We need a floor-standing coolant distribution unit for data halls with liquid-cooled servers. It passes a row's heat from the server coolant (water with 25% propylene glycol) to the building's cooling water, and the two must never mix. A row makes 450 kW. The servers need at least 650 l/min, with 1.8 bar left at our connections, no more than 5 K warmer than the incoming water and free of particles over 25 micron. The coolant circuit holds about 700 litres. The building offers 850 l/min at up to 8 bar, with 1 bar between supply and return. All four site pipes are 4 inch grooved and come from overhead.

Units stand side by side, 25 mm apart, with a 300 mm air gap behind that nobody can work in, so routine service is from the front. Doors must open at least 90 degrees. Keep it within 1.8 m wide, 1.65 m deep and 2.7 m high, handles included, and under 1200 kg dry. Trucks lift it from the side off the lorry and from the front in the row, on forks 150 x 50 mm set 700 mm between centres. Several units share a circuit and one is always spare, so any unit can be shut off and drained while the others run. It mustn't sweat in a humid room, and it should hold 60 litres of its own leaks.

The supply is 400 V three-phase, 10 kW at most, and opening the 400 V compartment must mean switching off first. We expect to sell about 200 a year and want to build each for under €30,000, bought parts included. How it's made and who supplies what is up to you.

## Design

**What 450 kW asks of the two circuits**

I size both circuits for 750 l/min, which is 12.5 l/s. The coolant then warms by 450 / (12.5 × 1.02 × 3.9) = 9 K across the servers. In 4 inch pipe with a 108.3 mm bore it runs at 1.4 m/s. The branch at the filter is 3 inch, where the speed rises to 2.6 m/s in the coupling ends. I accept that over a short length.

The exchanger is a bought brazed plate unit, rated 500 kW at 4 K. At its Cv of 75 it loses (45 / 64.9)² = 0.48 bar on each side. A vertical in-line pump gives 3.2 bar at full flow, which leaves 2.7 bar. I allow 0.7 bar for cartridge, valves and spools, so about 2 bar should reach the ports. The hydraulic power is 0.0125 × 320,000 = 4.0 kW, and a 7.5 kW motor drives it through a variable frequency drive.

On the water side, the exchanger, control valve (0.27 bar), strainer and two shut-off valves take about 0.8 bar of the 1 bar offered.

**Fitting it into the row**

| Choice | Taken | Rejected | Why it loses |
|---|---|---|---|
| Pumps | One | Two | Another pump and motor add 144 kg: 1070 + 144 = 1214 kg, over the limit before any pipe. The spare unit already covers a failure, and a second pump costs money |
| Exchanger | Behind the electrical column | Beside it, in the front row | Its 412 mm cradle would make the unit about 2.0 m wide |
| Filter | 30 inch cartridge | 40 inch | Vessel and lift each grow by 254 mm. On the same feet, with the 54 mm of spare height used up, the unit is 2.84 m high |
| Frame | Folded posts, bolted on late | Welded cage | A cage would stand in the way while pump, exchanger and pipes are set on the deck |

The exchanger has no part to change routinely, so it can stand at the back. This spends depth, where the brief has room. The pump stands at the front right with the filter behind it, both behind one large front panel. With its air filters that panel weighs about 24 kg, so it hangs on a ledge while its eight screws are out.

**Liquid that gets shut in**

Units run in parallel, so a spring check valve keeps a stopped pump from being driven backwards. Two shut-off valves isolate each circuit, and shut valves trap liquid that may warm.

- Coolant: a 50 l tank charged to 1.5 bar takes up 50 × (1 − 2.5/4) = 19 l by 3 bar. If 700 l swells by 2%, that is 14 l. The pump adds 4 bar at no flow, so the worst is 7 bar and the relief valve opens at 8.
- Water: two thermal relief valves open at 11 bar, above the 8 bar supply. One serves the exchanger. It can't relieve the strainer when the inlet and control valves are both shut, so the strainer carries the other.

All three blow down to the drain pan, the strainer's through a slotted tray.

**Changing a cartridge from the front**

The vessel is 219 mm pipe with a 4 mm wall. At 10 bar its hoop stress away from the nozzles is 1 × 219 / 8 = 27 MPa. Pressure over the 213 mm seal rebate lifts the lid with 35.6 kN, or 8.9 kN on each of four M12 swing bolts: 106 MPa in the thread. The bolts swing aside, so nothing loose falls into the cabinet. The 5 mm O-ring cord sits in a 4 mm rebate, a 20% squeeze.

The cartridge must rise 901 mm to clear the vessel. Its top then stands at 2244 mm, 54 mm below the roof, and it tilts out under the front beam. A rod under the lid stops the lid from shutting over an unseated cartridge.

**Lifting it and catching its leaks**

The base is 4 mm folded channel with two openings of 188 x 64 mm in each face. Forks from the side run under two closed boxes. Forks from the front cross those boxes and a middle rail. All these bear at 107 mm, level with the tops of the openings.

Above lies a stainless pan, 1463 x 1173 x 48.5 mm inside, which holds 83 l. The deck trays are slotted so that leaks fall through to it, and a sensor lies in it. The exchanger reaches behind the pan, so its cradle is open at the front and drips run forward.

**Electricity beside water**

Two boxes stand at the front left behind latched doors. The 400 V switchgear and the drive are in the upper one, whose door opens only with the disconnect off. The incoming terminals and the disconnect's supply side stay live even then, so both are bought finger-proof (IP20). Each door swings on hidden hinges to 100 degrees, where a slotted stay meets a pin.

Motor, drive and controls lose about 880 W. Either of two roof fans can carry that: 560 m³/h takes 188 W/K, a rise of 5 K. Air enters through two filters in the front panel, as filters at the rear couldn't be changed with the unit in the row. A probe on the rear post reads the room's temperature and humidity, and the controller keeps the coolant 2 K above the dew point.

**Making 200 a year**

This volume does not repay press tools, so sheet parts are laser-cut and folded. The costly working parts are bought complete.

| Pieces | Material | Process |
|---|---|---|
| Base, deck, posts, joists | S235, mostly 3 and 4 mm | Laser, brake, weld where needed, powder coat |
| Panels, doors, boxes, roof | DC01, 1.5 and 2 mm | Laser, brake, spot or seam weld where needed, powder coat |
| Beams, hanger, backplates | Galvanised DX51D | Laser, brake where folded; no paint |
| Pan, fill pocket, stays, conduits | 304 | Laser and brake or tube bender; pan welded tight |
| Spools and filter vessel | 316 | Sawn pipe, turned rings and ends, spun heads, TIG, passivate |
| Gaskets | Foam, EPDM | Steel-rule die |
| Pump, exchanger, valves, couplings, tank, elbows, controls | Various | Bought |

Folding asks for an inside radius of at least one thickness, corner reliefs and holes clear of bends. A cut groove is 2.1 mm deep and would leave 0.9 mm of a 3 mm pipe. I therefore weld on turned ends with a 5.5 mm wall, which keep 3.4 mm. Of the 20 ends in a unit, 11 meet straight pipe; rolled grooves would save those welds and are worth pricing.

Couplings at the exchanger, check valve and filter inlet are flexible, with 1.6 mm of play at the key, to take up the spools' tolerance. The others have 0.5 mm.

**Order of assembly**

1. Bolt up the base; set in the pan and the welded deck.
2. Fix the exchanger, then couple pump, filter, spools and valves.
3. Add tank, sensors and relief valves.
4. Stand the front posts, set the roof frame on them, add the other posts and clamp the risers.
5. Slide in the wired boxes and lay the cables.
6. Flush and pressure-test, then fit roof, fans and panels.

**Check against the brief**

| Target | Verdict |
|---|---|
| 450 kW within 5 K | To be tested; exchanger rated 500 kW at 4 K |
| Circuits never mix | Open: no pipe joins them, but a cracked plate in a plain brazed exchanger would. A double-wall one, which leaks outward, has to be rated and priced before release |
| 650 l/min with 1.8 bar left | To be tested; estimate 750 l/min with 2 bar |
| Water: 850 l/min, 1 bar | To be tested; estimate 750 l/min at 0.8 bar |
| Water at 8 bar | To be tested; the relief valves open at 11 bar, so valves and strainer are bought for 16 bar |
| 25 micron | Met: the cartridge is bought with an absolute 25 micron rating, as a nominal one lets some larger particles through |
| 700 l circuit | Met: 19 l taken up, about 14 l needed |
| Four 4 inch grooved pipes from above | Met |
| 1.8 x 1.65 x 2.7 m | Met: 1.593 x 1.480 x 2.390 m |
| 25 mm between units | Met: bolt heads leave 12 mm |
| Under 1200 kg dry | Met: about 1070 kg |
| Front service | Partly met: pump, cartridge and air filters come out at the front, but strainer and rear valves are a long reach. The cartridge stands 0.83 m behind the front and its top rises to 2.24 m, so a step and a safe reach have to be worked out |
| Doors 90 degrees | Met: 100 |
| Forks, side and front | Openings met: at 712 mm between centres they leave 13 mm or more beside each fork; strength to be tested |
| Shut off and drain one unit | Partly met: pump, filter, strainer and exchanger can be; the four risers beyond the valves stay full unless the site pipes have valves too |
| No sweating | Missed if the building's water is colder than the dew point, as its pipes are bare; the coolant side is kept above it |
| Hold 60 l | Met: 83 l when level |
| 10 kW | Met: 8.8 kW, from 7.5 / 0.9 = 8.3 for the motor at full load, 0.2 for the drive and 0.3 for the 24 V supply |
| Switch off before opening | Met by interlock; the incoming terminals stay live, but are finger-proof |
| 200 a year | Processes chosen for it |
| €30,000 | Not costed; one pump, no press tools and bought working parts serve it, but suppliers' quotes and a costing of the made parts must come before release |

The weak spots are my trade-offs, except the first. The return valve stands 1.1 m behind the front, so it needs the port valve listed below, which is worked from the floor in front. The pan cannot hold the whole circuit, so the leak sensor matters. There is no bypass, so the drive must slow or stop the pump at low flow. Work on the incoming terminals needs the supply isolated upstream.

**A single wall, wet pipes, full risers and a strainer out of reach**

The model that follows lacks these changes. All of them hold up its release:

- Vapour-tight insulation on the water pipes, valves and strainer; its thickness has to be worked out.
- Shut-off valves up at the ports, so that the risers drain too, worked from the floor in front. Their linkage has to be worked out; the ports rise 0.12 m, and a cartridge change drains more.
- The strainer within arm's reach of the front, which needs new water spools.
- A double-wall exchanger in place of the plain one; its size and pressure loss have to be worked out.

design.py (build123d, millimetres) builds the pieces and their assembly, and ends with product, the parts list, where each made piece names the folder of its shop programs. Its other words: bodies: what moves as one, the first standing still; joins: how the copies of a body hold; joints: a tree, each at 0 in the pose drawn; stops: copies that meet at the end of a range; loops: pins that close a linkage; followers: pushed along until they touch; cables: drawn only; order: each copy with the way it comes from, and how far; show: about six seconds of the product at work; along: threaded on before the wire is fixed; pushed: stays until it is moved on; yearly: how many are made in a year; spec: the ratings, loads, sizes and flows of such a product. Part 1 of 4:

FILE: design.py
"""Floor-standing liquid-to-liquid coolant distribution unit, 500 kW."""
from collections import defaultdict
from math import asin, degrees, radians, sqrt, tan

from build123d import *


# Cabinet. x = 0 is its left side, y = 0 the front of the base.
WIDTH, DEPTH, HEIGHT, MID = 1580, 1355, 2300, 790
SKIN, SHEET, POST_T, BASE_T, BAR_T = 1.5, 2, 3, 4, 6  # sheet thicknesses
BASE_DEPTH, BASE_H, SILL = 1300, 150, 195
FORK_W, FORK_H, FORK_Z, FORK_PITCH = 188, 64, 75, 712
RAIL_TAB, RAIL_BOLT_Z, GUIDE_BOLT = 28, (36, 124), 63
GUIDE_W, GUIDE_Z = 180, FORK_Z + FORK_H / 2  # a closed box, level with the top of the fork openings
PAN_Z, DRAIN_Y, DRAIN_Z = 142, 120, 109
EAVES = HEIGHT - SHEET
PROUD, PROUD_R, CHAMFER = 40, 3, 22  # the front skin stands before the frame; the front right post is bevelled
ROWS = [230 + 673 * n for n in range(4)]  # heights of the panel screws
SIDE_W, SIDE_Y, SIDE_SCREW, MIDDLE_Y = 608, (364, 1036), 281, 700
FRONT_X, FRONT_W, FRONT_SCREW, SKIRT = 1118, 876, 419, 155
REAR_W, REAR_X, REAR_SCREW = 718, (MID - 391, MID + 391), 336
SIDE_HOOK, REAR_HOOK, HOOK_LIP = (310, 24), (110, 60), 10  # width and reach: these panels hang in slots of the roof
RIB_L, RIB_Z, SIDE_RIB, REAR_RIB = 1980, 1210, 140, 228
INLET, INLET_X, INLET_Z, ROOF_VENT, ROOF_FAN_T = 292, 190, 560, 250, 3  # room air enters at the front and leaves by the roof
PULL_L, PULL_W, PULL_Z = 128, 28, 914
FOOT_IN, FOOT_Y = 32, ((48, 88), (665, 735), (1212, 1252))  # bolts of the posts' feet
BEAM_H, BEAM_W, MULLION = 80, 45, (578, 594, 715)  # the mullion's ears, left and right edge
JOIST_L, JOIST_H, JOIST_FOOT, SADDLE_T = DEPTH - SKIN - 20, 50, BEAM_H - POST_T, 7
HANGER_X, HANGER_W, HANGER_Z, HANGER_LIP = 1205, 200, 2262, 16
CLEAR_M6, CLEAR_M10, CLINCH_D, SMALL_CLINCH_D, GLAND_D, PORT_HOLE = 6.6, 11, 8.7, 6.4, 32.5, 122

# Electrical column
COLUMN_X, FILLER_W, FILLER_SCREW = 361, 500, 233
TOP_FILLER, BOTTOM_FILLER = (2110, HEIGHT), (SKIRT, 545)
DOOR_W, DOOR_DEEP, PIVOT = 472, 22, 12
POWER_DOOR, CONTROL_DOOR = (1150, 2100), (560, 1092)
HINGE_X, HINGE_Y, LEAF_R, WASHER_T = COLUMN_X - DOOR_W / 2 + PIVOT, PIVOT - PROUD, 8, 1.5
DOOR_SWING, STAY_T, STAY_W, STAY_ARM = 100, 5, 18, 80  # a slotted stay on a pin stops each door
PIN_D, PIN_FOOT, PIN_H, PIN_X, PIN_Y = 6, 14, 7, 467, -24
LATCH_X, LATCH_END, LEVER_X, LEVER_Z, SCREEN_Z = 543, 100, 428, 1925, 1487
BOX_X, BOX_W, BOX_BACK, BOX_LIP = 370, 426, 215, 20
BOX_IN = SKIN + WASHER_T + BAR_T  # a box ends so far inside its door
GASKET_T, GASKET_GAP = 8, 5.4
SHIM_T = 3  # room for a box to slide in under its upper bearer, then taken up by shims
TOOTHED_T = 0.7  # a serrated washer under one screw bonds each panel
VENT, VENT_Y, VENT_Z = 124, 105, (1290, 1990)  # the power box's fan and outlet
BOX_FRONT, PLATE_Y = SKIN + GASKET_GAP - PROUD, 200
DRIVE_X, DRIVE_Z, CONTROL_Z = 290, 1500, 880
POCKET_X, POCKET_Z, POCKET, POCKET_DEEP = 278, 414, 150, 125
CONDUIT_D, CONDUIT_X, CONDUIT_Y, CONDUIT_R, TIE_Z = 20, (704, 750), 68, 100, (1324, 1894)

# Deck
DECK_Z = SILL + BAR_T
TRAY_W, TRAY_L, TRAY_H, TRAY_OFF = 250, 1260, 45, (320, 603)
TRAY_Z = DECK_Z + TRAY_H
RAIL_W, RAIL_H, RAIL_OFF, PUMP_PLATE_T = 40, 70, 82, 15
PUMP_X, PUMP_Y, PUMP_Z = 820, 225, DECK_Z + RAIL_H + PUMP_PLATE_T
PUMP_PORT, PUMP_FACE, PUMP_FLANGE_T, PUMP_FOOT, PUMP_STAY = 140, 182.5, 24, 36, 108
SLEEVE_D, SLEEVE_Z, MOTOR_Z, STOOL_T = 268, (210, 345), 633, 10

# Pipework: 4 inch, and 3 inch at the filter. Lengths run to the middle of a coupling.
D4, D3, WALL, END_WALL, END_TAPER = 114.3, 88.9, 3, 5.5, 10
END_GAP, GROOVE_AT, GROOVE = 2, 15.9, {D4: (9.5, 2.1), D3: (7.95, 2)}  # AWWA C606 cut groove: width and depth
RIGID_PLAY, KEY_PLAY = 0.5, 1.6  # a rigid and a flexible coupling's key are so much narrower than the groove
SQUEEZE, SEAL_T = 1.2, 1.5  # of rubber on the pipe; washers under G threads
BEND = {D4: 152, D3: 114}  # long-radius elbows, ASME B16.9
END = {D4: 56, D3: 94}
FLANGE_D, FLANGE_L, FLANGE_T, FLANGE_PCD = 220, 52, 20, 180  # EN 1092-1 DN100 PN16
FLANGE_HOLE, GASKET_BORE, FLANGE_GASKET_T, FLANGE_GAP = 18, 110, 3, 2.5
VALVE_L, VALVE_NECK, CONTROL_L, CHECK_L, STRAINER_L, REDUCER_L = 120, 115, 184, 250, 434, 102
ACTUATOR_NECK, BALL_R, BALL_PORT = 230, 48, 63  # the control valve
BOSS_D, BOSS_L, BOSS_FOOT, G12, G34, G_PITCH = 30, 25, 52, 20.955, 26.441, 1.814  # ISO 228
LOW_Z, HIGH_Z, PORT_Z = PUMP_Z + PUMP_PORT, 930, 2333
PORT_X, RISER_Y, RETURN_Y, OUT_Y, STAND_Y = 1435, 785, 1070, 335, 620
FLANGE_X = PUMP_FACE + FLANGE_GAP
COOL_X = PUMP_X - FLANGE_X - FLANGE_L - BEND[D4]
WATER_X = COOL_X - 200
NOZZLE_Y = RISER_Y + BEND[D4] + END[D4]
INLET_Y, CORE_Y, CORE_DEEP, CORE_W, CORE_H = NOZZLE_Y - 60, 1050, 230, 400, 850
CORE_X, CORE_Z = (COOL_X + WATER_X) / 2, TRAY_Z + BASE_T
STUD_Z, UPRIGHT_W, UPRIGHT_Z, CRADLE_W = (150, 700), 60, (10, 740), CORE_W + 12  # heights over the exchanger's foot
BLEED_D, BLEED_R, BLEED_X, BLEED_Z, BLEED_L = 25, 40, 1120, 288, 170
COCK_TAIL, TANK_Y, TANK_FOOT, TANK_TAIL = 45, 1130, 4, 125
RELIEF_AT = 240  # the relief valve for the exchanger's water side stands on the water outlet run, so far along it

# Filter vessel
SHELL_D, SHELL_WALL, SHELL_Z, SHELL_L = 219, 4, 450, 1000
FEED_Z, OUTLET_Z, SEAT_Z, SEAT_H, SEAT_BORE, FUNNEL_H = 1375, 605, 1275, 20, 156, 28
CARTRIDGE_L, COLLAR_D, BAIL_H, HOLD_D = 762, 172, 48, 8  # a 30 inch cartridge, and the rod that holds it down
NOZZLE_REACH, NOZZLE_HOLE = 95 + END[D3], D3 + 0.3
FILTER_X = PORT_X - BEND[D3] - END[D3] - VALVE_L - NOZZLE_REACH
RING_D, RING_BORE, RING_H, LID_H, LID_BORE, SPIGOT = 245, 200, 32, 22, 176, 14
ORING_CORD, REBATE_D, REBATE_H = 5, 213, 4
LID_Z = SHELL_Z + SHELL_L + RING_H
HEAD_T, HEAD_SKIRT, HEAD_H, HEAD_KNUCKLE = 3, 10, 50, 24
SWING_R, SWING_Z, LUG_T, CLEVIS_T, CLEVIS_GAP = 143, LID_Z - 17, 15, 8, 14.6
EYE_Z, EYE_R, EYE_PITCH, EYE_SLACK = 36, 26, 1.75, 3  # an eye nut; the turns that free its bolt
HANDLE_D, HANDLE_W, HANDLE_H, HANDLE_R, HANDLE_LEAN, GRIP_L = 10, 110, 58, 15, 32, 78
FEET_Z, FEET_X, GUSSET_Y = 455, 165, 91

X, Y, Z = Vector(1, 0, 0), Vector(0, 1, 0), Vector(0, 0, 1)
UP, DOWN = (Align.CENTER, Align.CENTER, Align.MIN), (Align.CENTER, Align.CENTER, Align.MAX)
CUT = Mode.SUBTRACT
FRONT, RIGHT, REAR, LEFT = 0, 90, 180, 270
HEXAGONS = {6: (10, 4, 5.2), 10: (16, 6.4, 8.4), 12: (18, 7.5, 10.8), 16: (24, 10, 14.8)}  # flats, head, nut


# ---- Places

def wall(x, y, z, side=FRONT):
    """A place on an upright face: y is up, z points out of it."""
    return Pos(x, y, z) * Rot(0, 0, side) * Rot(90, 0, 0)


def aim(at, way, side=None):
    """A place whose z axis points along way, and its x axis to side."""
    return Plane(at, x_dir=side, z_dir=way).location


def behind(screws, grip):
    """Where the nuts of these screws sit."""
    return [screw * Pos(0, 0, -grip) * Rot(180, 0, 0) for screw in screws]


def middle(span):
    return (span[0] + span[1]) / 2


def high(span):
    return span[1] - span[0]


def proud_screws(x, rows=ROWS):
    return [wall(x, -PROUD, z) for z in rows]


def side_screws(side, y):
    return [wall(WIDTH * (side == RIGHT), y, z, side) for z in ROWS]


def rear_screws(x):
    return [wall(x, DEPTH, z, REAR) for z in ROWS]


def beam_screws(x, side=FRONT):
    return [wall(x, (DEPTH - SKIN) * (side == REAR), ROWS[-1] + dz, side) for dz in (-14, 28)]


def foot_bolts(side, post):
    return [Pos(WIDTH - FOOT_IN if side == RIGHT else FOOT_IN, y, BASE_H + POST_T) for y in FOOT_Y[post]]


def u_bolt_nuts(at, grip):
    return behind([at * Pos(s * U_LEG, 0) for s in (-1, 1)], grip)


def post_place(side, y):
    return wall(WIDTH - SKIN if side == RIGHT else SKIN, y, BASE_H, side)


def door_place(door):
    return wall(COLUMN_X, -PROUD, middle(door))


def box_place(door):
    return wall(BOX_X, BOX_BACK, middle(door), REAR)


def box_ends(door):
    """Top and bottom of a box: z points out of it, x along its front."""
    return [aim((BOX_X, BOX_FRONT, door[1] - BOX_IN), Z, X), aim((BOX_X, BOX_FRONT, door[0] + BOX_IN), -Z, X)]


def box_holes(end):
    return [Pos(dx, 115, 0) * end for dx in (-150, 150)]


def bearer_seats(door):
    top, bottom = box_ends(door)
    return [top * Pos(0, 0, SHIM_T), bottom]


def glands(door):
    return [box_place(door) * Pos(x, y * (high(door) / 2 - 55)) for x in (-150, -70) for y in (-1, 1)][:3 if door == POWER_DOOR else 4]


def plate_screws(door):
    return [wall(BOX_X + x, PLATE_Y, middle(door) + z * (high(door) / 2 - 115)) for x in (-165, 165) for z in (-1, 1)]


def latches(door):
    return [wall(LATCH_X, -PROUD, z) for z in (door[0] + LATCH_END, door[1] - LATCH_END)]


def hinge_screws(door):
    return [Pos(HINGE_X - BOX_X, HINGE_Y - BOX_FRONT, 0) * end * Pos(0, 0, BAR_T) for end in box_ends(door)]


def stay_screw(door):
    return Pos(STAY_ARM, 0) * hinge_screws(door)[0]


def stay_pin(door):
    return Pos(PIN_X, PIN_Y, door[1] - BOX_IN)


STAY_SHUT, STAY_OPEN = (Vector(PIN_X - HINGE_X, PIN_Y - HINGE_Y) - X.rotate(Axis.Z, -swing) * STAY_ARM for swing in (0, DOOR_SWING))
VENTS = [wall(BOX_X + s * BOX_W / 2, VENT_Y, z, side) for s, z, side in zip((1, -1), VENT_Z, (RIGHT, LEFT))]
SIDES = (RIGHT, LEFT)
END_RAILS = [wall(MID, 0, 0), wall(MID, BASE_DEPTH, 0, REAR)]
CROSS_RAIL = wall(MID, BASE_DEPTH / 2 - RAIL_TAB, 0)
SIDE_RAILS = [wall(WIDTH, BASE_DEPTH / 2, 0, RIGHT), wall(0, BASE_DEPTH / 2, 0, LEFT)]
GUIDES = [aim((MID, (BASE_DEPTH + s * FORK_PITCH) / 2, GUIDE_Z), -Z, X) for s in (-1, 1)]
RAIL_BOLTS = [rail * Pos(s * (BASE_DEPTH / 2 - RAIL_TAB), z) for rail in SIDE_RAILS for s in (-1, 0, 1) for z in RAIL_BOLT_Z]
GUIDE_BOLTS = [rail * Pos(s * FORK_PITCH / 2 + u, RAIL_BOLT_Z[1]) for rail in SIDE_RAILS for s in (-1, 1) for u in (-GUIDE_BOLT, GUIDE_BOLT)]
FOOT_BOLTS = {side: [bolt for post in range(3) for bolt in foot_bolts(side, post)] for side in SIDES}
DECK_BARS = [Pos(MID, y, DECK_Z) for y in (FOOT_IN, BASE_DEPTH - FOOT_IN)]
DECK_BOLTS = [[bar * Pos(x, 0) for x in (left, 165, middle(TRAY_OFF))] for bar, left in zip(DECK_BARS, (-middle(TRAY_OFF), -165))]
MULLION_BOLTS = [DECK_BARS[0] * Pos(x, 0, POST_T) for x in (-165, -115)]
REAR_FOOT_BOLTS = [DECK_BARS[1] * Pos(0, 0, POST_T)]
TRAYS = [Pos(MID + s * off, BASE_DEPTH / 2, TRAY_Z) for s in (-1, 1) for off in TRAY_OFF]
TANK = Pos(MID + TRAY_OFF[0], TANK_Y, TRAY_Z)
TANK_BOLTS = [TANK * at * Pos(0, 0, TANK_FOOT) for at in GridLocations(180, 120, 2, 2)]
TANK_PORT = aim((0, 0, 45), X)
PUMP = Pos(PUMP_X, PUMP_Y, PUMP_Z)
PUMP_BOLTS = [PUMP * at * Pos(0, 0, PUMP_FOOT) for at in GridLocations(190, 266, 2, 2)]
MOTOR_BOLTS = [PUMP * at * Pos(0, 0, MOTOR_Z - STOOL_T) * Rot(180, 0, 0) for at in PolarLocations(165 / 2, 4, 45)]  # IEC 60072 face FT165
PUMP_FLANGES = [aim((PUMP_X + s * FLANGE_X, PUMP_Y, LOW_Z), s * X, Y) for s in (-1, 1)]
FLANGE_HOLES = PolarLocations(FLANGE_PCD / 2, 8, 22.5).locations
CORE = Pos(CORE_X, CORE_Y + CORE_DEEP / 2, CORE_Z)
UPRIGHT_X = [s * (CRADLE_W / 2 - BASE_T - UPRIGHT_W / 2) for s in (-1, 1)]
UPRIGHTS = [CORE * wall(x, CORE_DEEP / 2, middle(UPRIGHT_Z)) * Rot(0, 0, 90) for x in UPRIGHT_X]
CORE_STUDS = [CORE * wall(x, CORE_DEEP / 2, z) for x in UPRIGHT_X for z in STUD_Z]
CHECK_TAP = aim((0, -BOSS_FOOT, 70), -Y, X)  # drains the exchanger, behind the check valve's seat
STRAINER_TAP = aim((-BOSS_FOOT, 0, 100), -X, -Z)  # takes the strainer's own relief valve, whose outlet points down
FILTER = Pos(FILTER_X, RISER_Y, 0)
FILTER_BOLTS = [FILTER * at * Pos(0, 0, FEET_Z + BAR_T) for at in GridLocations(2 * FEET_X, 110, 2, 2)]
SWINGS = [FILTER * at for at in PolarLocations(SWING_R, 4, 45)]
U_BOLTS = [Pos(x, STAND_Y, LOW_Z) for x in (WATER_X, PORT_X)]
U_LEG, U_SEAT = D4 / 2 + 5, D4 / 2 + SADDLE_T
SIDE_PANELS = {side: [wall(WIDTH * (side == RIGHT), y, 0, side) for y in SIDE_Y] for side in SIDES}
REAR_PANELS = [wall(x, DEPTH, 0, REAR) for x in REAR_X]
REAR_POST = wall(MID, DEPTH - SKIN, DECK_Z, REAR)
PROBE = REAR_POST * Pos(0, INLET_Z - DECK_Z)
FILLER_ROWS = [ROWS[0], 2 * middle(BOTTOM_FILLER) - ROWS[0], 2 * middle(TOP_FILLER) - ROWS[-1], ROWS[-1]]
LEFT_SCREWS, MULLION_SCREWS = (proud_screws(COLUMN_X + s * FILLER_SCREW, FILLER_ROWS) for s in (-1, 1))
FRONT_SCREWS = [proud_screws(FRONT_X + s * FRONT_SCREW) for s in (-1, 1)]
POST_NUTS = {  # the clinch nuts of each post
    "Front left post-1": behind(LEFT_SCREWS, PROUD + POST_T) + behind(side_screws(LEFT, SIDE_Y[0] - SIDE_SCREW), SKIN + POST_T),
    "Mullion-1": behind(MULLION_SCREWS + FRONT_SCREWS[0], PROUD + POST_T),
    "Front right post-1": behind(FRONT_SCREWS[1], PROUD + POST_T) + behind(side_screws(RIGHT, SIDE_Y[0] - SIDE_SCREW), SKIN + POST_T),
    "Rear right post-1": behind(rear_screws(REAR_X[1] + REAR_SCREW) + side_screws(RIGHT, SIDE_Y[1] + SIDE_SCREW), SKIN + POST_T),
    "Rear middle post-1": behind(rear_screws(REAR_X[0] + REAR_SCREW) + rear_screws(REAR_X[1] - REAR_SCREW), SKIN + POST_T),
    "Rear left post-1": behind(rear_screws(REAR_X[0] - REAR_SCREW) + side_screws(LEFT, SIDE_Y[1] + SIDE_SCREW), SKIN + POST_T)}
POST_ROOF_SCREWS = [Pos(x, MIDDLE_Y, HEIGHT) for x in (WIDTH - FOOT_IN, FOOT_IN)]
for n, side in enumerate(SIDES):
    POST_NUTS[f"Middle post-{n + 1}"] = behind(side_screws(side, SIDE_Y[0] + SIDE_SCREW) + side_screws(side, SIDE_Y[1] - SIDE_SCREW), SKIN + POST_T) + behind(POST_ROOF_SCREWS[n:n + 1], SHEET + POST_T)
BEAMS = {FRONT: wall(824, POST_T, EAVES - BEAM_H / 2), REAR: wall(MID, DEPTH - SKIN - POST_T, EAVES - BEAM_H / 2, REAR)}
BEAM_SCREWS = {FRONT: beam_screws(COLUMN_X - FILLER_SCREW) + beam_screws(FRONT_X - FRONT_SCREW) + beam_screws(FRONT_X + FRONT_SCREW),
               REAR: beam_screws(25, REAR) + beam_screws(MID, REAR) + beam_screws(WIDTH - 25, REAR)}
JOISTS = [wall(x, (DEPTH - SKIN) / 2, EAVES, RIGHT) for x in (WATER_X - U_SEAT, 560, FRONT_X, PORT_X - U_SEAT)]
JOIST_SCREWS = [[joist * Pos(s * (JOIST_L / 2 - 20), -BEAM_H, -25) * Rot(90, 0, 0) for s in (-1, 1)] for joist in JOISTS]
HANGER = wall(HANGER_X, POST_T, HANGER_Z, REAR)
HANGER_SCREWS = behind([HANGER * Pos(x, 0) for x in (-70, 70)], SHEET)
ROOF_SCREWS = {side: [Pos(MID + x, y, HEIGHT) for x in (-600, -200, 200, 600)] for side, y in ((FRONT, 28), (REAR, DEPTH - 30))}
PORTS = [(PORT_X, RETURN_Y), (PORT_X, RISER_Y), (WATER_X, RISER_Y), (WATER_X, OUT_Y)]  # return, supply, water in, water out; mate: 4 inch grooved ends, AWWA C606
RISER_CLAMPS = [aim((x, y, EAVES - JOIST_H / 2), X, Y) for x, y in PORTS]
ROOF_GLAND = Pos(620, 130, HEIGHT)
ROOF_FANS = [Pos(x, 1080, HEIGHT) for x in (340, 820)]  # either can carry the heat off alone
FAN_SCREWS = [fan * at * Pos(0, 0, ROOF_FAN_T) for fan in ROOF_FANS for at in GridLocations(ROOF_VENT + 50, ROOF_VENT + 50, 2, 2)]
POCKET_PLACE = wall(POCKET_X, SKIN - PROUD + POCKET_DEEP, POCKET_Z, REAR)
POCKET_SCREWS = [wall(POCKET_X, -PROUD, POCKET_Z) * at for at in PolarLocations(POCKET / 2 + 15, 4)]
LEVER, SCREEN = wall(LEVER_X, -PROUD, LEVER_Z), wall(COLUMN_X, -PROUD, SCREEN_Z)
DIN_RAILS = {POWER_DOOR: wall(BOX_X, PLATE_Y, LEVER_Z), CONTROL_DOOR: wall(BOX_X, PLATE_Y, CONTROL_Z)}
DRIVE = wall(DRIVE_X, PLATE_Y, DRIVE_Z)
DRIVE_SCREWS = [DRIVE * at * Pos(0, 0, 2) for at in GridLocations(110, 280, 2, 2)]
DIN_SCREWS = {door: [rail * Pos(x, 0, 1) for x in (-145, 145)] for door, rail in DIN_RAILS.items()}
GEAR_NUTS = {door: behind(screws, 1 + POST_T) + behind(DRIVE_SCREWS, 2 + POST_T) * (door == POWER_DOOR) for door, screws in DIN_SCREWS.items()}
DEVICES = {  # on the DIN rails: width, height, depth, x, box
    "Control breaker": (36, 85, 70, 235, POWER_DOOR), "Drive breaker": (54, 85, 70, 285, POWER_DOOR), "Power supply": (63, 125, 115, 352, POWER_DOOR),
    "Disconnect": (70, 80, 70, LEVER_X, POWER_DOOR), "Supply terminals": (45, 55, 45, 490, POWER_DOOR),
    "Controller": (160, 110, 60, 300, CONTROL_DOOR), "Terminals": (130, 70, 60, 455, CONTROL_DOOR)}

TOP = PORT_Z - END[D4]
SUCTION_X = PORT_X - BEND[D4] - END[D4]
RISE = BEND[D4] + END[D4]

STRAINER_Z = HIGH_Z + RISE + CONTROL_L

PIPES = {  # diameter, length, the side of its bosses, and how far along they stand
    "Discharge run": (D4, INLET_Y - CHECK_L - END[D4] - PUMP_Y - BEND[D4], Z, (195,)),
    "Suction stub": (D4, SUCTION_X - END[D4] - PUMP_X - FLANGE_X - FLANGE_L, -Z, ()),
    "Suction run": (D4, RETURN_Y - PUMP_Y - 2 * BEND[D4], -X, (60, 140)),
    "Return riser": (D4, TOP - LOW_Z - RISE - VALVE_L - END[D4], -X, (600,)),
    "Feed riser": (D3, FEED_Z - HIGH_Z - 2 * BEND[D3], Y, (60, 160)),
    "Feed run": (D3, FILTER_X - NOZZLE_REACH - END[D3] - COOL_X - BEND[D3], Z, ()),
    "Supply riser": (D4, TOP - OUTLET_Z - BEND[D3] - REDUCER_L, -X, (600, 800)),
    "Water inlet riser": (D4, TOP - STRAINER_Z - STRAINER_L - VALVE_L - END[D4], -Y, (170,)),
    "Water outlet run": (D4, NOZZLE_Y - END[D4] - OUT_Y - BEND[D4], -Z, (100,)),
    "Water outlet riser": (D4, TOP - LOW_Z - RISE - VALVE_L - END[D4], X, (600, 800))}
BLEED_AT = BLEED_X - PUMP_X - FLANGE_X - FLANGE_L
BLEED_PATH = [(0, 0, 0), (0, 0, BLEED_Z - LOW_Z + BOSS_FOOT), (BLEED_L, 0, BLEED_Z - LOW_Z + BOSS_FOOT)]
HANDLE_LEG = [(0, 0), (0, HANDLE_H - HANDLE_LEAN), (-HANDLE_LEAN, HANDLE_H)]
HANDLE_PATH = [(s * HANDLE_W / 2, y, z) for s in (-1, 1) for y, z in HANDLE_LEG[::-s]]
GRIP_PATH = [(s * HANDLE_W / 2, y, 0) for s in (-1, 1) for y in (0, GRIP_L)[::-s]]
HOLD_DROP = LID_Z - SPIGOT - (SEAT_Z + SEAT_H + BAIL_H + 1 + HOLD_D / 2)  # it ends 1 over the cartridge's bail
HOLD_PATH = [(0, s * (LID_BORE / 2 + 5), z) for s in (-1, 1) for z in (0, -HOLD_DROP)[::-s]]
JOGS = (200 * tan(radians(8)), 210 * tan(radians(12)))
CONDUIT_PATH = [(0, 0, 0), (0, 0, -150), (-JOGS[0], 0, -350), (-JOGS[0], 0, -1080), (-sum(JOGS), 0, -1290), (-sum(JOGS), 0, -1415)]


# ---- Features. A sheet piece has its outer face on z = 0 and folds toward -z.

def strip(t, width, points, r=None):
    """Sheet folded along a middle line in x, z; the inside radius r is one thickness unless given."""
    with BuildPart() as part:
        with BuildSketch(Plane.XZ.offset(-width / 2)):
            with BuildLine():
                FilletPolyline(*points, radius=(r or t) + t / 2)
            trace(line_width=t)
        extrude(amount=width)
    return part.part


def plate(t, x0, x1, y0, y1, mode=Mode.ADD):
    with Locations(((x0 + x1) / 2, (y0 + y1) / 2)):
        Box(x1 - x0, y1 - y0, t, align=DOWN, mode=mode)


def flange(t, x, y, turn, width, depth, lip=0, r=None):
    """Folds the edge at x, y that faces `turn`, between two reliefs; a lip returns inward, or outward if negative."""
    tip = [(-t / 2, t / 2 - depth), (-lip, t / 2 - depth)] if lip else [(-t / 2, -depth)]
    outer = (r or t) + t
    fold = strip(t, width, [(-outer - t, -t / 2), (-t / 2, -t / 2), *tip], r)
    with Locations(Pos(x, y) * Rot(0, 0, turn)):
        Box(2 * outer, width + 2 * outer, t, align=DOWN, mode=CUT)
        add(fold)


def channel(t, length, width, depth, lip=0):
    Box(length, width, t, align=DOWN)
    for s in (-1, 1):
        flange(t, 0, s * width / 2, s * 90, length, depth, lip)


def pan(t, length, width, depth, lip=0, r=None):
    """Four flanges that meet at the corners, beyond a relief."""
    outer = (r or t) + t
    Box(length - 2 * outer - t, width - 2 * outer - t, t, align=DOWN)
    for turn, reach, span in ((0, length, width), (90, width, length), (180, length, width), (270, width, length)):
        at = Rot(0, 0, turn) * Pos(reach / 2, 0)
        flange(t, at.position.X, at.position.Y, turn, span - 2 * outer - t, depth, lip, r)
        with Locations(at * Pos(-t / 2, 0, -outer)):
            Box(t, span - 2 * t - 0.4, depth - (2 if lip else 1) * outer, align=DOWN)


def holes(d, fixings, *places):
    """A hole for each screw or nut of the product that meets the piece at one of its places."""
    with Locations(*[place.inverse() * at for place in places for at in fixings]):
        Cylinder(d / 2, 28, mode=CUT)


def window(x, y, length, width, radius=2):
    with BuildPart() as cutter:
        with BuildSketch(Pos(x, y)):
            RectangleRounded(length, width, radius)
        extrude(amount=-BAR_T)
    add(cutter.part, mode=CUT)


def rod(d, z0, z1, mode=Mode.ADD):
    with Locations((0, 0, (z0 + z1) / 2)):
        Cylinder(d / 2, z1 - z0, mode=mode)


def hexagon(flats, z0, z1, mode=Mode.ADD):
    with BuildPart() as prism:
        with BuildSketch(Plane.XY.offset(z0)):
            RegularPolygon(flats / 2, 6, major_radius=False)
        extrude(amount=z1 - z0)
    add(prism.part, mode=mode)


def turned(*outline, arc=360):
    """An outline in r, z, revolved about z."""
    with BuildPart() as part:
        with BuildSketch(Plane.XZ):
            Polygon(*outline, align=None)
        revolve(axis=Axis.Z, revolution_arc=arc)
    return part.part


def bent(path, radius, d, wall_t=0):
    with BuildPart() as part:
        with BuildLine() as line:
            FilletPolyline(*path, radius=radius)
        with BuildSketch(Plane(path[0], z_dir=Vector(path[1]) - Vector(path[0]))):
            Circle(d / 2)
            if wall_t:
                Circle(d / 2 - wall_t, mode=CUT)
        sweep(path=line.wire())
    return part.part


# ---- Base and deck

def cross_rail(ends, top):
    """A rail across the base, with a tab at each end for the side rails."""
    reach, inner = MID - BASE_T, MID - 63
    plate(BASE_T, -reach, reach, *ends)
    plate(BASE_T, -inner, inner, 0, top)
    flange(BASE_T, 0, 0, 270, 2 * inner, 55)
    flange(BASE_T, 0, top, 90, 2 * inner, 60)
    for s in (-1, 1):
        flange(BASE_T, s * reach, 72, 90 - 90 * s, 128, 50)
        window(s * FORK_PITCH / 2, FORK_Z, FORK_W, FORK_H, 10)


def make_end_rail():
    with BuildPart() as rail:
        cross_rail((0, BASE_H), SILL)
        holes(CLEAR_M10, RAIL_BOLTS + DECK_BOLTS[0] + DECK_BOLTS[1] + MULLION_BOLTS + REAR_FOOT_BOLTS, *END_RAILS)
        with Locations((0, DRAIN_Z)):
            Cylinder(14, 10, mode=CUT)
        with Locations((0, 42)), GridLocations(WIDTH - 64, 40, 2, 2):  # for floor anchor brackets
            Cylinder(4.5, 10, mode=CUT)
    return rail.part


def make_cross_rail():
    with BuildPart() as rail:
        cross_rail((2 * BASE_T, PAN_Z), PAN_Z)
        holes(CLEAR_M10, RAIL_BOLTS, CROSS_RAIL)
    return rail.part


def make_side_rail():
    with BuildPart() as rail:
        plate(BASE_T, -BASE_DEPTH / 2, BASE_DEPTH / 2, 0, BASE_H)
        flange(BASE_T, 0, 0, 270, BASE_DEPTH - 4 * BASE_T, 55)
        flange(BASE_T, 0, BASE_H, 90, BASE_DEPTH - 4 * BASE_T, 55)
        for s in (-1, 1):
            window(s * FORK_PITCH / 2, FORK_Z, FORK_W, FORK_H, 10)
        holes(CLEAR_M10, RAIL_BOLTS + GUIDE_BOLTS, SIDE_RAILS[0])
        holes(CLEAR_M10, FOOT_BOLTS[RIGHT] + FOOT_BOLTS[LEFT][2:4], *SIDE_RAILS)
    return rail.part


def make_fork_guide():
    with BuildPart() as guide:
        pan(POST_T, WIDTH - 2 * BASE_T, GUIDE_W, PAN_Z - SHEET - GUIDE_Z)
        holes(CLEAR_M10, GUIDE_BOLTS, GUIDES[0])
    return guide.part


def make_guide_cover():
    with BuildPart() as cover:
        Box(WIDTH - 2 * BASE_T - POST_T, GUIDE_W - POST_T, SHEET, align=DOWN)
    return cover.part


def make_drain_pan():
    with BuildPart() as part:  # its corners are TIG welded tight and drawn open
        pan(SKIN, WIDTH - 114, BASE_DEPTH - 124, 50)
        with Locations((0, BASE_DEPTH / 2 - DRAIN_Y)):
            Cylinder(12, 10, mode=CUT)
    return part.part


def make_deck_bar():
    with BuildPart() as bar:
        Box(1440, 56, BAR_T, align=DOWN)
        holes(CLEAR_M10, DECK_BOLTS[0] + MULLION_BOLTS + REAR_FOOT_BOLTS, *DECK_BARS)
    return bar.part


def make_tray():
    with BuildPart() as tray:
        pan(POST_T, TRAY_W, TRAY_L, TRAY_H)
        with BuildSketch():
            with GridLocations(72, 60, 3, 20):
                SlotOverall(52, 16)
        extrude(amount=-POST_T, mode=CUT)
        holes(CLEAR_M10, TANK_BOLTS, TRAYS[2])
    return tray.part


def make_pump_rail():
    with BuildPart() as rail:
        with BuildSketch():
            RectangleRounded(RAIL_W, RAIL_H, 2 * POST_T)
            offset(amount=-POST_T, mode=CUT)
        extrude(amount=TRAY_L - POST_T)
    return rail.part


def make_rail_cap():
    with BuildPart() as cap:
        with BuildSketch():
            RectangleRounded(RAIL_W - 2, RAIL_H - 2, 5)
        extrude(amount=-POST_T)
    return cap.part


def make_pump_plate():
    with BuildPart() as part:
        with BuildSketch():
            RectangleRounded(256, 340, 6)
        extrude(amount=-PUMP_PLATE_T)
        holes(12, behind(PUMP_BOLTS, PUMP_FOOT), PUMP)  # tapped M12
    return part.part


def stand(length, height, pitch):
    """A channel that stands on the deck, with two bolt holes in its top flange."""
    with BuildPart() as part:
        channel(BASE_T, length, height, 60)
        with Locations(*[Pos(s * pitch / 2, height / 2, -30) * Rot(90, 0, 0) for s in (-1, 1)]):
            Cylinder(CLEAR_M10 / 2, 10, mode=CUT)
    return part.part


def make_short_stand():
    return stand(200, FEET_Z - DECK_Z - RAIL_H, 110)


def make_tall_stand():
    return stand(200, FEET_Z - TRAY_Z, 110)


def make_pipe_stand():
    return stand(166, LOW_Z - D4 / 2 - TRAY_Z, 2 * U_LEG)


def make_cradle():
    length = CORE_DEEP + 46
    with BuildPart() as cradle:  # open at the front, where drips run off over the pan; its rear corners are welded
        plate(BASE_T, -CRADLE_W / 2, CRADLE_W / 2, 0, length)
        for s in (-1, 1):
            flange(BASE_T, s * CRADLE_W / 2, length / 2 - BASE_T, 90 - 90 * s, length - 2 * BASE_T, 85)
        flange(BASE_T, 0, length, 90, CRADLE_W - 5 * BASE_T, 30)
    return cradle.part


def make_upright():
    with BuildPart() as upright:  # takes the studs of the exchanger's back plate
        channel(BASE_T, high(UPRIGHT_Z), UPRIGHT_W, 36)
        holes(CLEAR_M10, CORE_STUDS, UPRIGHTS[0])
    return upright.part


# ---- Frame

def corner_post(name, side, y, face, chamfer=0):
    """An angle: its leg along the cabinet's side has the foot, and `face` is the width of the other."""
    t, length, place = POST_T, EAVES - BASE_H, post_place(side, y)
    bolts = foot_bolts(side, 2 * (y > 0))
    foot = middle([(place.inverse() * bolt).position.X for bolt in bolts])
    hand, bevel = foot / abs(foot), chamfer + t / 2 * tan(radians(22.5))
    corner = [(hand * bevel, -t / 2), (hand * t / 2, -bevel)] if chamfer else [(hand * t / 2, -t / 2)]
    add(strip(t, length, [(foot + hand * 36, -t / 2), *corner, (hand * t / 2, -face)]).moved(Pos(0, length / 2)))
    flange(t, foot, 0, 270, 72, 50)
    holes(CLEAR_M10, bolts, place)
    holes(CLINCH_D, POST_NUTS[name], place)
    holes(CLEAR_M6, BEAM_SCREWS[FRONT] + BEAM_SCREWS[REAR], place)


def make_front_right_post():
    with BuildPart() as post:
        corner_post("Front right post-1", RIGHT, 0, 60, CHAMFER)
    return post.part


def make_front_left_post():
    with BuildPart() as post:
        corner_post("Front left post-1", LEFT, 0, 148)
        with Locations((0, 0, -60)):  # clears the sill
            Box(20, 2 * (SILL - BASE_H + 1), 100, align=DOWN, mode=CUT)
    return post.part


def make_rear_right_post():
    with BuildPart() as post:
        corner_post("Rear right post-1", RIGHT, DEPTH - SKIN, 85)
    return post.part


def make_rear_left_post():
    with BuildPart() as post:
        corner_post("Rear left post-1", LEFT, DEPTH - SKIN, 85)
    return post.part


def make_middle_post():
    length, place = EAVES - BASE_H, post_place(RIGHT, MIDDLE_Y)
    with BuildPart() as post:
        plate(POST_T, -75, 75, 0, length)
        for s in (-1, 1):
            flange(POST_T, s * 75, length / 2, 90 - 90 * s, length - 4 * POST_T, 30)
            flange(POST_T, 0, (1 + s) * length / 2, 90 * s, 150 - 4 * POST_T, 50)
        holes(CLEAR_M10, foot_bolts(RIGHT, 1), place)
        holes(CLINCH_D, POST_NUTS["Middle post-1"], place)
    return post.part


def make_rear_middle_post():
    length = EAVES - DECK_Z
    with BuildPart() as post:
        plate(POST_T, -75, 75, 0, length)
        for s in (-1, 1):
            flange(POST_T, s * 75, (length - BEAM_H) / 2, 90 - 90 * s, length - BEAM_H - 4 * POST_T, 25)
        flange(POST_T, 0, 0, 270, 56, DEPTH - BASE_DEPTH + FOOT_IN + 20)
        holes(CLEAR_M10, REAR_FOOT_BOLTS, REAR_POST)
        holes(CLINCH_D, POST_NUTS["Rear middle post-1"], REAR_POST)
        holes(CLEAR_M6, BEAM_SCREWS[REAR], REAR_POST)
        holes(22.5, [PROBE], REAR_POST)
    return post.part


MULLION_PLACE = wall(0, 0, 0) * Pos(MULLION[2], DECK_Z)


def make_mullion():
    ears, left, length = MULLION[0] - MULLION[2], MULLION[1] - MULLION[2], EAVES - DECK_Z
    with BuildPart() as post:
        plate(POST_T, ears, 0, 0, length)
        plate(POST_T, ears, left, 300, length - 165, CUT)  # the boxes pass here
        flange(POST_T, 0, 1006, 0, 2000, 40)
        flange(POST_T, -65, 0, 270, 90, 55)
        holes(CLEAR_M10, MULLION_BOLTS, MULLION_PLACE)
        holes(CLINCH_D, POST_NUTS["Mullion-1"], MULLION_PLACE)
        holes(CLEAR_M6, BEAM_SCREWS[FRONT], MULLION_PLACE)
    return post.part


BEAM_NUTS = {side: behind(BEAM_SCREWS[side], 2 * POST_T) + behind(ROOF_SCREWS[side] + HANGER_SCREWS * (side == FRONT), SHEET + POST_T) for side in BEAMS}


def beam(side, length, square_x):
    with BuildPart() as part:
        channel(POST_T, length, BEAM_H, BEAM_W)
        holes(CLEAR_M6, sum(JOIST_SCREWS, []), BEAMS[side])
        holes(CLINCH_D, BEAM_NUTS[side], BEAMS[side])
        holes(13, [nut for nuts in POST_NUTS.values() for nut in nuts if nut.z_axis.is_parallel(Axis.Y)], BEAMS[side])
        window(square_x, -8, 14, 14, 1)
    return part.part


def make_front_beam():
    return beam(FRONT, 1452, 78)


def make_rear_beam():
    return beam(REAR, WIDTH - 20, 78)


def make_joist():
    span = JOIST_L - 2 * BEAM_W
    with BuildPart() as joist:  # its feet stand in the beams; it carries the roof, and the outer two the risers
        plate(POST_T, -JOIST_L / 2, JOIST_L / 2, -JOIST_FOOT, -2 * POST_T)
        plate(POST_T, -span / 2, span / 2, -JOIST_FOOT, -JOIST_H, CUT)
        flange(POST_T, 0, 0, 90, span, BEAM_W)
        flange(POST_T, 0, -JOIST_H, 270, span - 4 * POST_T, 25)
        for s in (-1, 1):
            flange(POST_T, s * (span + BEAM_W) / 2, -JOIST_FOOT, 270, BEAM_W, BEAM_W)
        holes(CLINCH_D, JOIST_SCREWS[0], JOISTS[0])
        holes(CLEAR_M10, [nut for clamp in RISER_CLAMPS for nut in u_bolt_nuts(clamp, U_SEAT)], JOISTS[0], JOISTS[-1])
    return joist.part


def make_panel_hanger():
    ledge = HEIGHT - SKIN - HANGER_LIP - HANGER_Z
    with BuildPart() as hanger:  # the front panel hooks over its lip, and must be lifted to come off
        plate(SHEET, -HANGER_W / 2, HANGER_W / 2, -12, ledge)
        flange(SHEET, 0, ledge, 90, HANGER_W, 18, -HANGER_LIP)
        holes(CLEAR_M6, HANGER_SCREWS, HANGER)
    return hanger.part


def make_bearer():
    with BuildPart() as bearer:  # an angle above and below each box
        plate(POST_T, -256, 256, 0, 115)
        flange(POST_T, 0, 0, 270, 512, 35)
        with Locations((0, BOX_FRONT + 115 - POST_T)), GridLocations(300, 0, 2, 1):
            Cylinder(CLEAR_M6 / 2, 10, mode=CUT)
    return bearer.part


def make_conduit():
    return bent(CONDUIT_PATH, CONDUIT_R, CONDUIT_D, SKIN)


def make_conduit_bracket():
    with BuildPart() as bracket:
        plate(SHEET, -50, 50, -15, 15)
        flange(SHEET, 50, 0, 0, 30, CONDUIT_Y + CONDUIT_D / 2 + SHEET - POST_T, -25)
        for x in GridLocations(high(CONDUIT_X), 0, 2, 1):
            for s in (-1, 1):
                window(x.position.X + s * 11, 0, 3, 10, 1)
    return bracket.part


# ---- Skin

def proud_pan(width, span):
    pan(SKIN, width, high(span), PROUD, r=PROUD_R)


STILES = {"Left stile": (0, COLUMN_X - FILLER_W / 2 - 1), "Right stile": (COLUMN_X + FILLER_W / 2 + 1, FRONT_X - FRONT_W / 2 - 1)}
FRONT_PANEL = wall(FRONT_X, -PROUD, middle((SKIRT, HEIGHT)))


def make_left_stile():
    with BuildPart() as stile:
        proud_pan(high(STILES["Left stile"]), (SKIRT, HEIGHT))
    return stile.part


def make_right_stile():
    with BuildPart() as stile:
        proud_pan(high(STILES["Right stile"]), (SKIRT, HEIGHT))
    return stile.part

def make_front_panel():
    with BuildPart() as panel:
        proud_pan(FRONT_W, (SKIRT, HEIGHT))
        with Locations(Pos(0, (HEIGHT - SKIRT) / 2) * Rot(-90, 0, 0)):  # a return that drops behind the hanger's lip
            flange(SKIN, 0, PROUD, 90, 400, HANGER_LIP - 1, r=PROUD_R)
        holes(CLINCH_D, FRONT_SCREWS[0] + FRONT_SCREWS[1], FRONT_PANEL)
        window(0, PULL_Z - middle((SKIRT, HEIGHT)), PULL_L, PULL_W, 1)
        for x in (-INLET_X, INLET_X):
            window(x, INLET_Z - middle((SKIRT, HEIGHT)), INLET, INLET, 1)
    return panel.part

def make_top_filler():
    with BuildPart() as filler:
        proud_pan(FILLER_W, TOP_FILLER)
        holes(CLINCH_D, LEFT_SCREWS + MULLION_SCREWS, door_place(TOP_FILLER))
    return filler.part


def make_bottom_filler():
    with BuildPart() as filler:
        proud_pan(FILLER_W, BOTTOM_FILLER)
        holes(CLINCH_D, LEFT_SCREWS + MULLION_SCREWS, door_place(BOTTOM_FILLER))
        holes(CLEAR_M6, POCKET_SCREWS, door_place(BOTTOM_FILLER))
        window(POCKET_X - COLUMN_X, POCKET_Z - middle(BOTTOM_FILLER), POCKET, POCKET)
    return filler.part


def make_fill_pocket():
    with BuildPart() as pocket:
        pan(SKIN, POCKET + 2 * SKIN, POCKET + 2 * SKIN, POCKET_DEEP, -26)
        holes(CLINCH_D, POCKET_SCREWS, POCKET_PLACE)
        Cylinder(10.75, 10, mode=CUT)
    return pocket.part


def hung_panel(width, bottom, hook, screw):
    """A flush panel with a pull. Its top edge folds over the roof and down into a slot there."""
    plate(SKIN, -width / 2, width / 2, bottom, HEIGHT + SKIN)
    flange(SKIN, 0, HEIGHT + SKIN, 90, *hook, HOOK_LIP)
    holes(CLEAR_M6, [Pos(s * screw, z) for s in (-1, 1) for z in ROWS], Pos())
    window(0, PULL_Z, PULL_L, PULL_W, 1)


def make_side_panel():
    with BuildPart() as panel:
        hung_panel(SIDE_W, BASE_H + 2, SIDE_HOOK, SIDE_SCREW)
        flange(SKIN, 0, BASE_H + 2, 270, SIDE_HOOK[0], 20)
    return panel.part


def make_rear_panel():
    with BuildPart() as panel:
        hung_panel(REAR_W, BASE_H, REAR_HOOK, REAR_SCREW)
        flange(SKIN, 0, BASE_H, 270, 610, DEPTH - BASE_DEPTH - 2)
    return panel.part


def make_panel_rib():
    with BuildPart() as rib:  # an angle, spot welded inside the side and rear panels
        plate(SKIN, -RIB_L / 2, RIB_L / 2, -10, 10)
        flange(SKIN, 0, 10, 90, RIB_L, 25)
    return rib.part


def make_roof():
    inset = 2 * SKIN  # it lies inside the side and rear panels
    hooks = [(at, SIDE_HOOK) for side in SIDES for at in SIDE_PANELS[side]] + [(at, REAR_HOOK) for at in REAR_PANELS]
    with BuildPart() as roof:
        with BuildSketch():
            Polygon((inset, 0), (WIDTH - CHAMFER - SKIN, 0), (WIDTH - inset, CHAMFER - SKIN), (WIDTH - inset, DEPTH - inset), (inset, DEPTH - inset), align=None)
            with Locations(*PORTS):
                Circle(PORT_HOLE / 2, mode=CUT)
            with Locations(*[(x, CONDUIT_Y) for x in CONDUIT_X]):
                Circle(CONDUIT_D / 2 + 1.5, mode=CUT)
        extrude(amount=-SHEET)
        for x0, x1 in ((718, 762), (813, 1103), (1308, 1515)):
            flange(SHEET, (x0 + x1) / 2, 0, 270, x1 - x0, 26)
        for x, turn in ((inset, 180), (WIDTH - inset, 0)):
            for span in ((110, 618), (782, 1194)):  # between the posts
                flange(SHEET, x, middle(span), turn, high(span), 26)
        for at, (width, reach) in hooks:
            with Locations(at * Pos(0, 0, 1 - reach) * Rot(-90, 0, 0)):
                window(0, 0, width + 6, 6)
        for fan in ROOF_FANS:
            window(fan.position.X, fan.position.Y, ROOF_VENT, ROOF_VENT, 10)
        holes(CLEAR_M6, ROOF_SCREWS[FRONT] + ROOF_SCREWS[REAR] + POST_ROOF_SCREWS, Pos(0, 0, HEIGHT))
        holes(CLINCH_D, FAN_SCREWS, Pos(0, 0, HEIGHT))
        holes(GLAND_D, [ROOF_GLAND], Pos(0, 0, HEIGHT))
    return roof.part


# ---- Boxes and doors

def door_leaf(door):
    pan(SKIN, DOOR_W, high(door), DOOR_DEEP)  # its corners are welded and drawn open
    holes(7.6, [*hinge_screws(door), stay_screw(door)], door_place(door))
    with BuildPart() as cutter:  # latch holes, with two flats
        with BuildSketch(*[door_place(door).inverse() * at for at in latches(door)]):
            Circle(11.35)
            Rectangle(30, 20.4, mode=Mode.INTERSECT)
        extrude(amount=-SKIN)
    add(cutter.part, mode=CUT)


def make_power_door():
    with BuildPart() as door:
        door_leaf(POWER_DOOR)
        holes(22.5, [LEVER], door_place(POWER_DOOR))
        window(LEVER_X - COLUMN_X, LEVER_Z - middle(POWER_DOOR) + 11, 3.4, 4.4, 0.4)  # for the key of the lever's base
        window(0, SCREEN_Z - middle(POWER_DOOR), 175, 119, 1)
    return door.part


def make_control_door():
    with BuildPart() as door:
        door_leaf(CONTROL_DOOR)
    return door.part


def gasket_outlines(door):
    return [(BOX_W - 2 * inset, high(door) - 2 * (BOX_IN + inset), radius) for inset, radius in ((2, 5), (18, 3))]


def door_gasket(door):
    outer, inner = gasket_outlines(door)
    with BuildPart() as gasket:
        with BuildSketch():
            RectangleRounded(*outer)
            RectangleRounded(*inner, mode=CUT)
        extrude(amount=-GASKET_T)
    return gasket.part


def make_power_gasket():
    return door_gasket(POWER_DOOR)


def make_control_gasket():
    return door_gasket(CONTROL_DOOR)


def box_shell(door):
    length = high(door) - 2 * (BOX_IN + SHEET)
    with BuildPart() as shell:
        Box(BOX_W, length, SHEET, align=DOWN)
        for s in (-1, 1):
            flange(SHEET, s * BOX_W / 2, 0, 90 - 90 * s, length, BOX_BACK - BOX_FRONT, BOX_LIP)
        holes(GLAND_D, glands(door), box_place(door))
        holes(7.1, behind(plate_screws(door), BOX_BACK - PLATE_Y), box_place(door))
        for vent in VENTS * (door == POWER_DOOR):
            with Locations(box_place(door).inverse() * vent):
                window(0, 0, VENT, VENT, 1)
    return shell.part


def make_power_box():
    return box_shell(POWER_DOOR)


def make_control_box():
    return box_shell(CONTROL_DOOR)


def make_box_end():
    with BuildPart() as end:
        plate(SHEET, -BOX_W / 2, BOX_W / 2, 0, BOX_BACK - BOX_FRONT)
        flange(SHEET, 0, 0, 270, BOX_W - 2 * BOX_LIP - 1, BOX_LIP)
        holes(CLINCH_D, box_holes(Pos()), Pos())
    return end.part


def backplate(door):
    place = wall(BOX_X, PLATE_Y, middle(door))
    with BuildPart() as part:
        Box(370, high(door) - 200, POST_T, align=DOWN)
        holes(5.5, plate_screws(door), place)
        holes(SMALL_CLINCH_D, GEAR_NUTS[door], place)
    return part.part


def make_power_plate():
    return backplate(POWER_DOOR)


def make_control_plate():
    return backplate(CONTROL_DOOR)


def make_hinge_leaf():
    with BuildPart() as leaf:  # its neck clears the open door
        with BuildSketch():
            Circle(LEAF_R)
            Polygon((0, -LEAF_R), (62, -LEAF_R), (62, 22), (22, 22), (22, LEAF_R), (0, LEAF_R), align=None)
            Circle(2.5, mode=CUT)  # tapped M5
        extrude(amount=BAR_T)
    return leaf.part


def make_door_stay():
    start, end = STAY_SHUT.length - 2 * PIN_D, STAY_OPEN.length + PIN_D / 2
    with BuildPart() as stay:
        with BuildSketch():
            with Locations((end / 2, 0)):
                SlotOverall(end + STAY_W, STAY_W)
            with Locations(((start + end) / 2, 0)):
                SlotOverall(end - start, CLEAR_M6, mode=CUT)
            Circle(2.5, mode=CUT)  # tapped M5
        extrude(amount=-STAY_T)
    return stay.part


STAY_PIN = [(PIN_D / 2 - 0.5, PIN_H), (PIN_D / 2, PIN_H - 0.5), (PIN_D / 2, BAR_T - STAY_T), (PIN_FOOT / 2, BAR_T - STAY_T)]


def make_stay_pin():
    return turned((0, PIN_H), *STAY_PIN, (PIN_FOOT / 2, 0), (0, 0))


# ---- Pipework and filter vessel

def groove_outline(d):
    """A grooved pipe end in r, z, from its face."""
    r, z, (width, deep) = d / 2, END_GAP + GROOVE_AT, GROOVE[d]
    return [(r - END_WALL, END_GAP), (r - 0.5, END_GAP), (r, END_GAP + 0.5), (r, z), (r - deep, z), (r - deep, z + width), (r, z + width)]


def weld_taper(d):
    """The bore opens out to the pipe's at the weld."""
    return [(d / 2 - WALL, END[d]), (d / 2 - END_WALL, END[d] - END_TAPER)]


def make_groove_end(d=D4):
    return turned(*groove_outline(d), (d / 2, END[d]), *weld_taper(d))


def make_small_groove_end():
    return make_groove_end(D3)


def make_pipe(name):
    d, length, _, bosses = PIPES[name]
    with BuildPart() as pipe:
        rod(d, 0, length)
        rod(d - 2 * WALL, 0, length, CUT)
        branches = {"Suction stub": [(BLEED_AT, BLEED_D, X)], "Water outlet run": [(RELIEF_AT, BOSS_D, -X)]}
        for z, hole, way in [(z, BOSS_D, X) for z in bosses] + branches.get(name, []):
            with Locations(aim((0, 0, z), way)):
                Cylinder(hole / 2, d, align=UP, mode=CUT)
    return pipe.part


def make_boss():
    with BuildPart() as boss:
        rod(BOSS_D, 0, BOSS_L)
        chamfer(boss.edges().sort_by(Axis.Z)[-1], 1)
        rod(G12, 0, BOSS_L, CUT)  # tapped G1/2
    return boss.part


def make_bleed_tube():
    return bent(BLEED_PATH, BLEED_R, BLEED_D, WALL)


def make_flange_gasket():
    with BuildPart() as gasket:
        with BuildSketch():
            Circle(FLANGE_D / 2)
            Circle(GASKET_BORE / 2, mode=CUT)
            with Locations(*FLANGE_HOLES):
                Circle(FLANGE_HOLE / 2, mode=CUT)
        extrude(amount=-FLANGE_GASKET_T)
    return gasket.part


NOZZLES = [aim((-NOZZLE_REACH, 0, FEED_Z - SHELL_Z), X), aim((NOZZLE_REACH, 0, OUTLET_Z - SHELL_Z), -X)]


def make_filter_shell():
    with BuildPart() as shell:
        rod(SHELL_D, 0, SHELL_L)
        rod(SHELL_D - 2 * SHELL_WALL, 0, SHELL_L, CUT)
        with Locations(*NOZZLES):
            Cylinder(NOZZLE_HOLE / 2, NOZZLE_REACH, align=UP, mode=CUT)
    return shell.part


def head_line(inset):
    """The dished head in r, z, from its rim to its hole: skirt, knuckle and crown."""
    r, k = SHELL_D / 2, HEAD_KNUCKLE
    rise = HEAD_H - HEAD_SKIRT - k
    crown = k + ((r - k) ** 2 + rise ** 2) / (2 * rise)
    centre, knuckle = Vector(0, HEAD_H - crown), Vector(r - k, HEAD_SKIRT)
    blend = knuckle + (knuckle - centre).normalized() * (k - inset)
    hole = centre + (BOSS_D / 2, sqrt((crown - inset) ** 2 - (BOSS_D / 2) ** 2))
    with BuildLine() as line:
        Line((r - inset, 0), (r - inset, HEAD_SKIRT))
        RadiusArc((r - inset, HEAD_SKIRT), blend, inset - k)
        RadiusArc(blend, hole, inset - crown)
    return line.wire()


def make_filter_head():
    outer, inner = head_line(0), head_line(HEAD_T)
    with BuildPart() as head:
        with BuildSketch(Plane.XZ):
            with BuildLine():
                add([outer, inner])
                Line(outer @ 0, inner @ 0)
                Line(outer @ 1, inner @ 1)
            make_face()
        revolve(axis=Axis.Z)
    return head.part


TOP_RING = [(RING_BORE / 2, 0), (RING_D / 2, 0), (RING_D / 2, RING_H), (REBATE_D / 2, RING_H), (REBATE_D / 2, RING_H - REBATE_H), (RING_BORE / 2, RING_H - REBATE_H)]
SPIGOT_R = RING_BORE / 2 - 0.2
LID_RING = [(LID_BORE / 2, -SPIGOT), (SPIGOT_R - 2, -SPIGOT), (SPIGOT_R, 4 - SPIGOT), (SPIGOT_R, 0), (RING_D / 2, 0), (RING_D / 2, LID_H), (LID_BORE / 2, LID_H)]
SEAT_D = SHELL_D - 2 * SHELL_WALL - 0.3
SEAT_RING = [(SEAT_BORE / 2, 0), (SEAT_D / 2, 0), (SEAT_D / 2, SEAT_H + FUNNEL_H), (SEAT_D / 2 - 2, SEAT_H + FUNNEL_H),
             (COLLAR_D / 2 + 1, SEAT_H), (SEAT_BORE / 2 + 2, SEAT_H), (SEAT_BORE / 2, SEAT_H - 6)]


def make_top_ring():
    return turned(*TOP_RING)
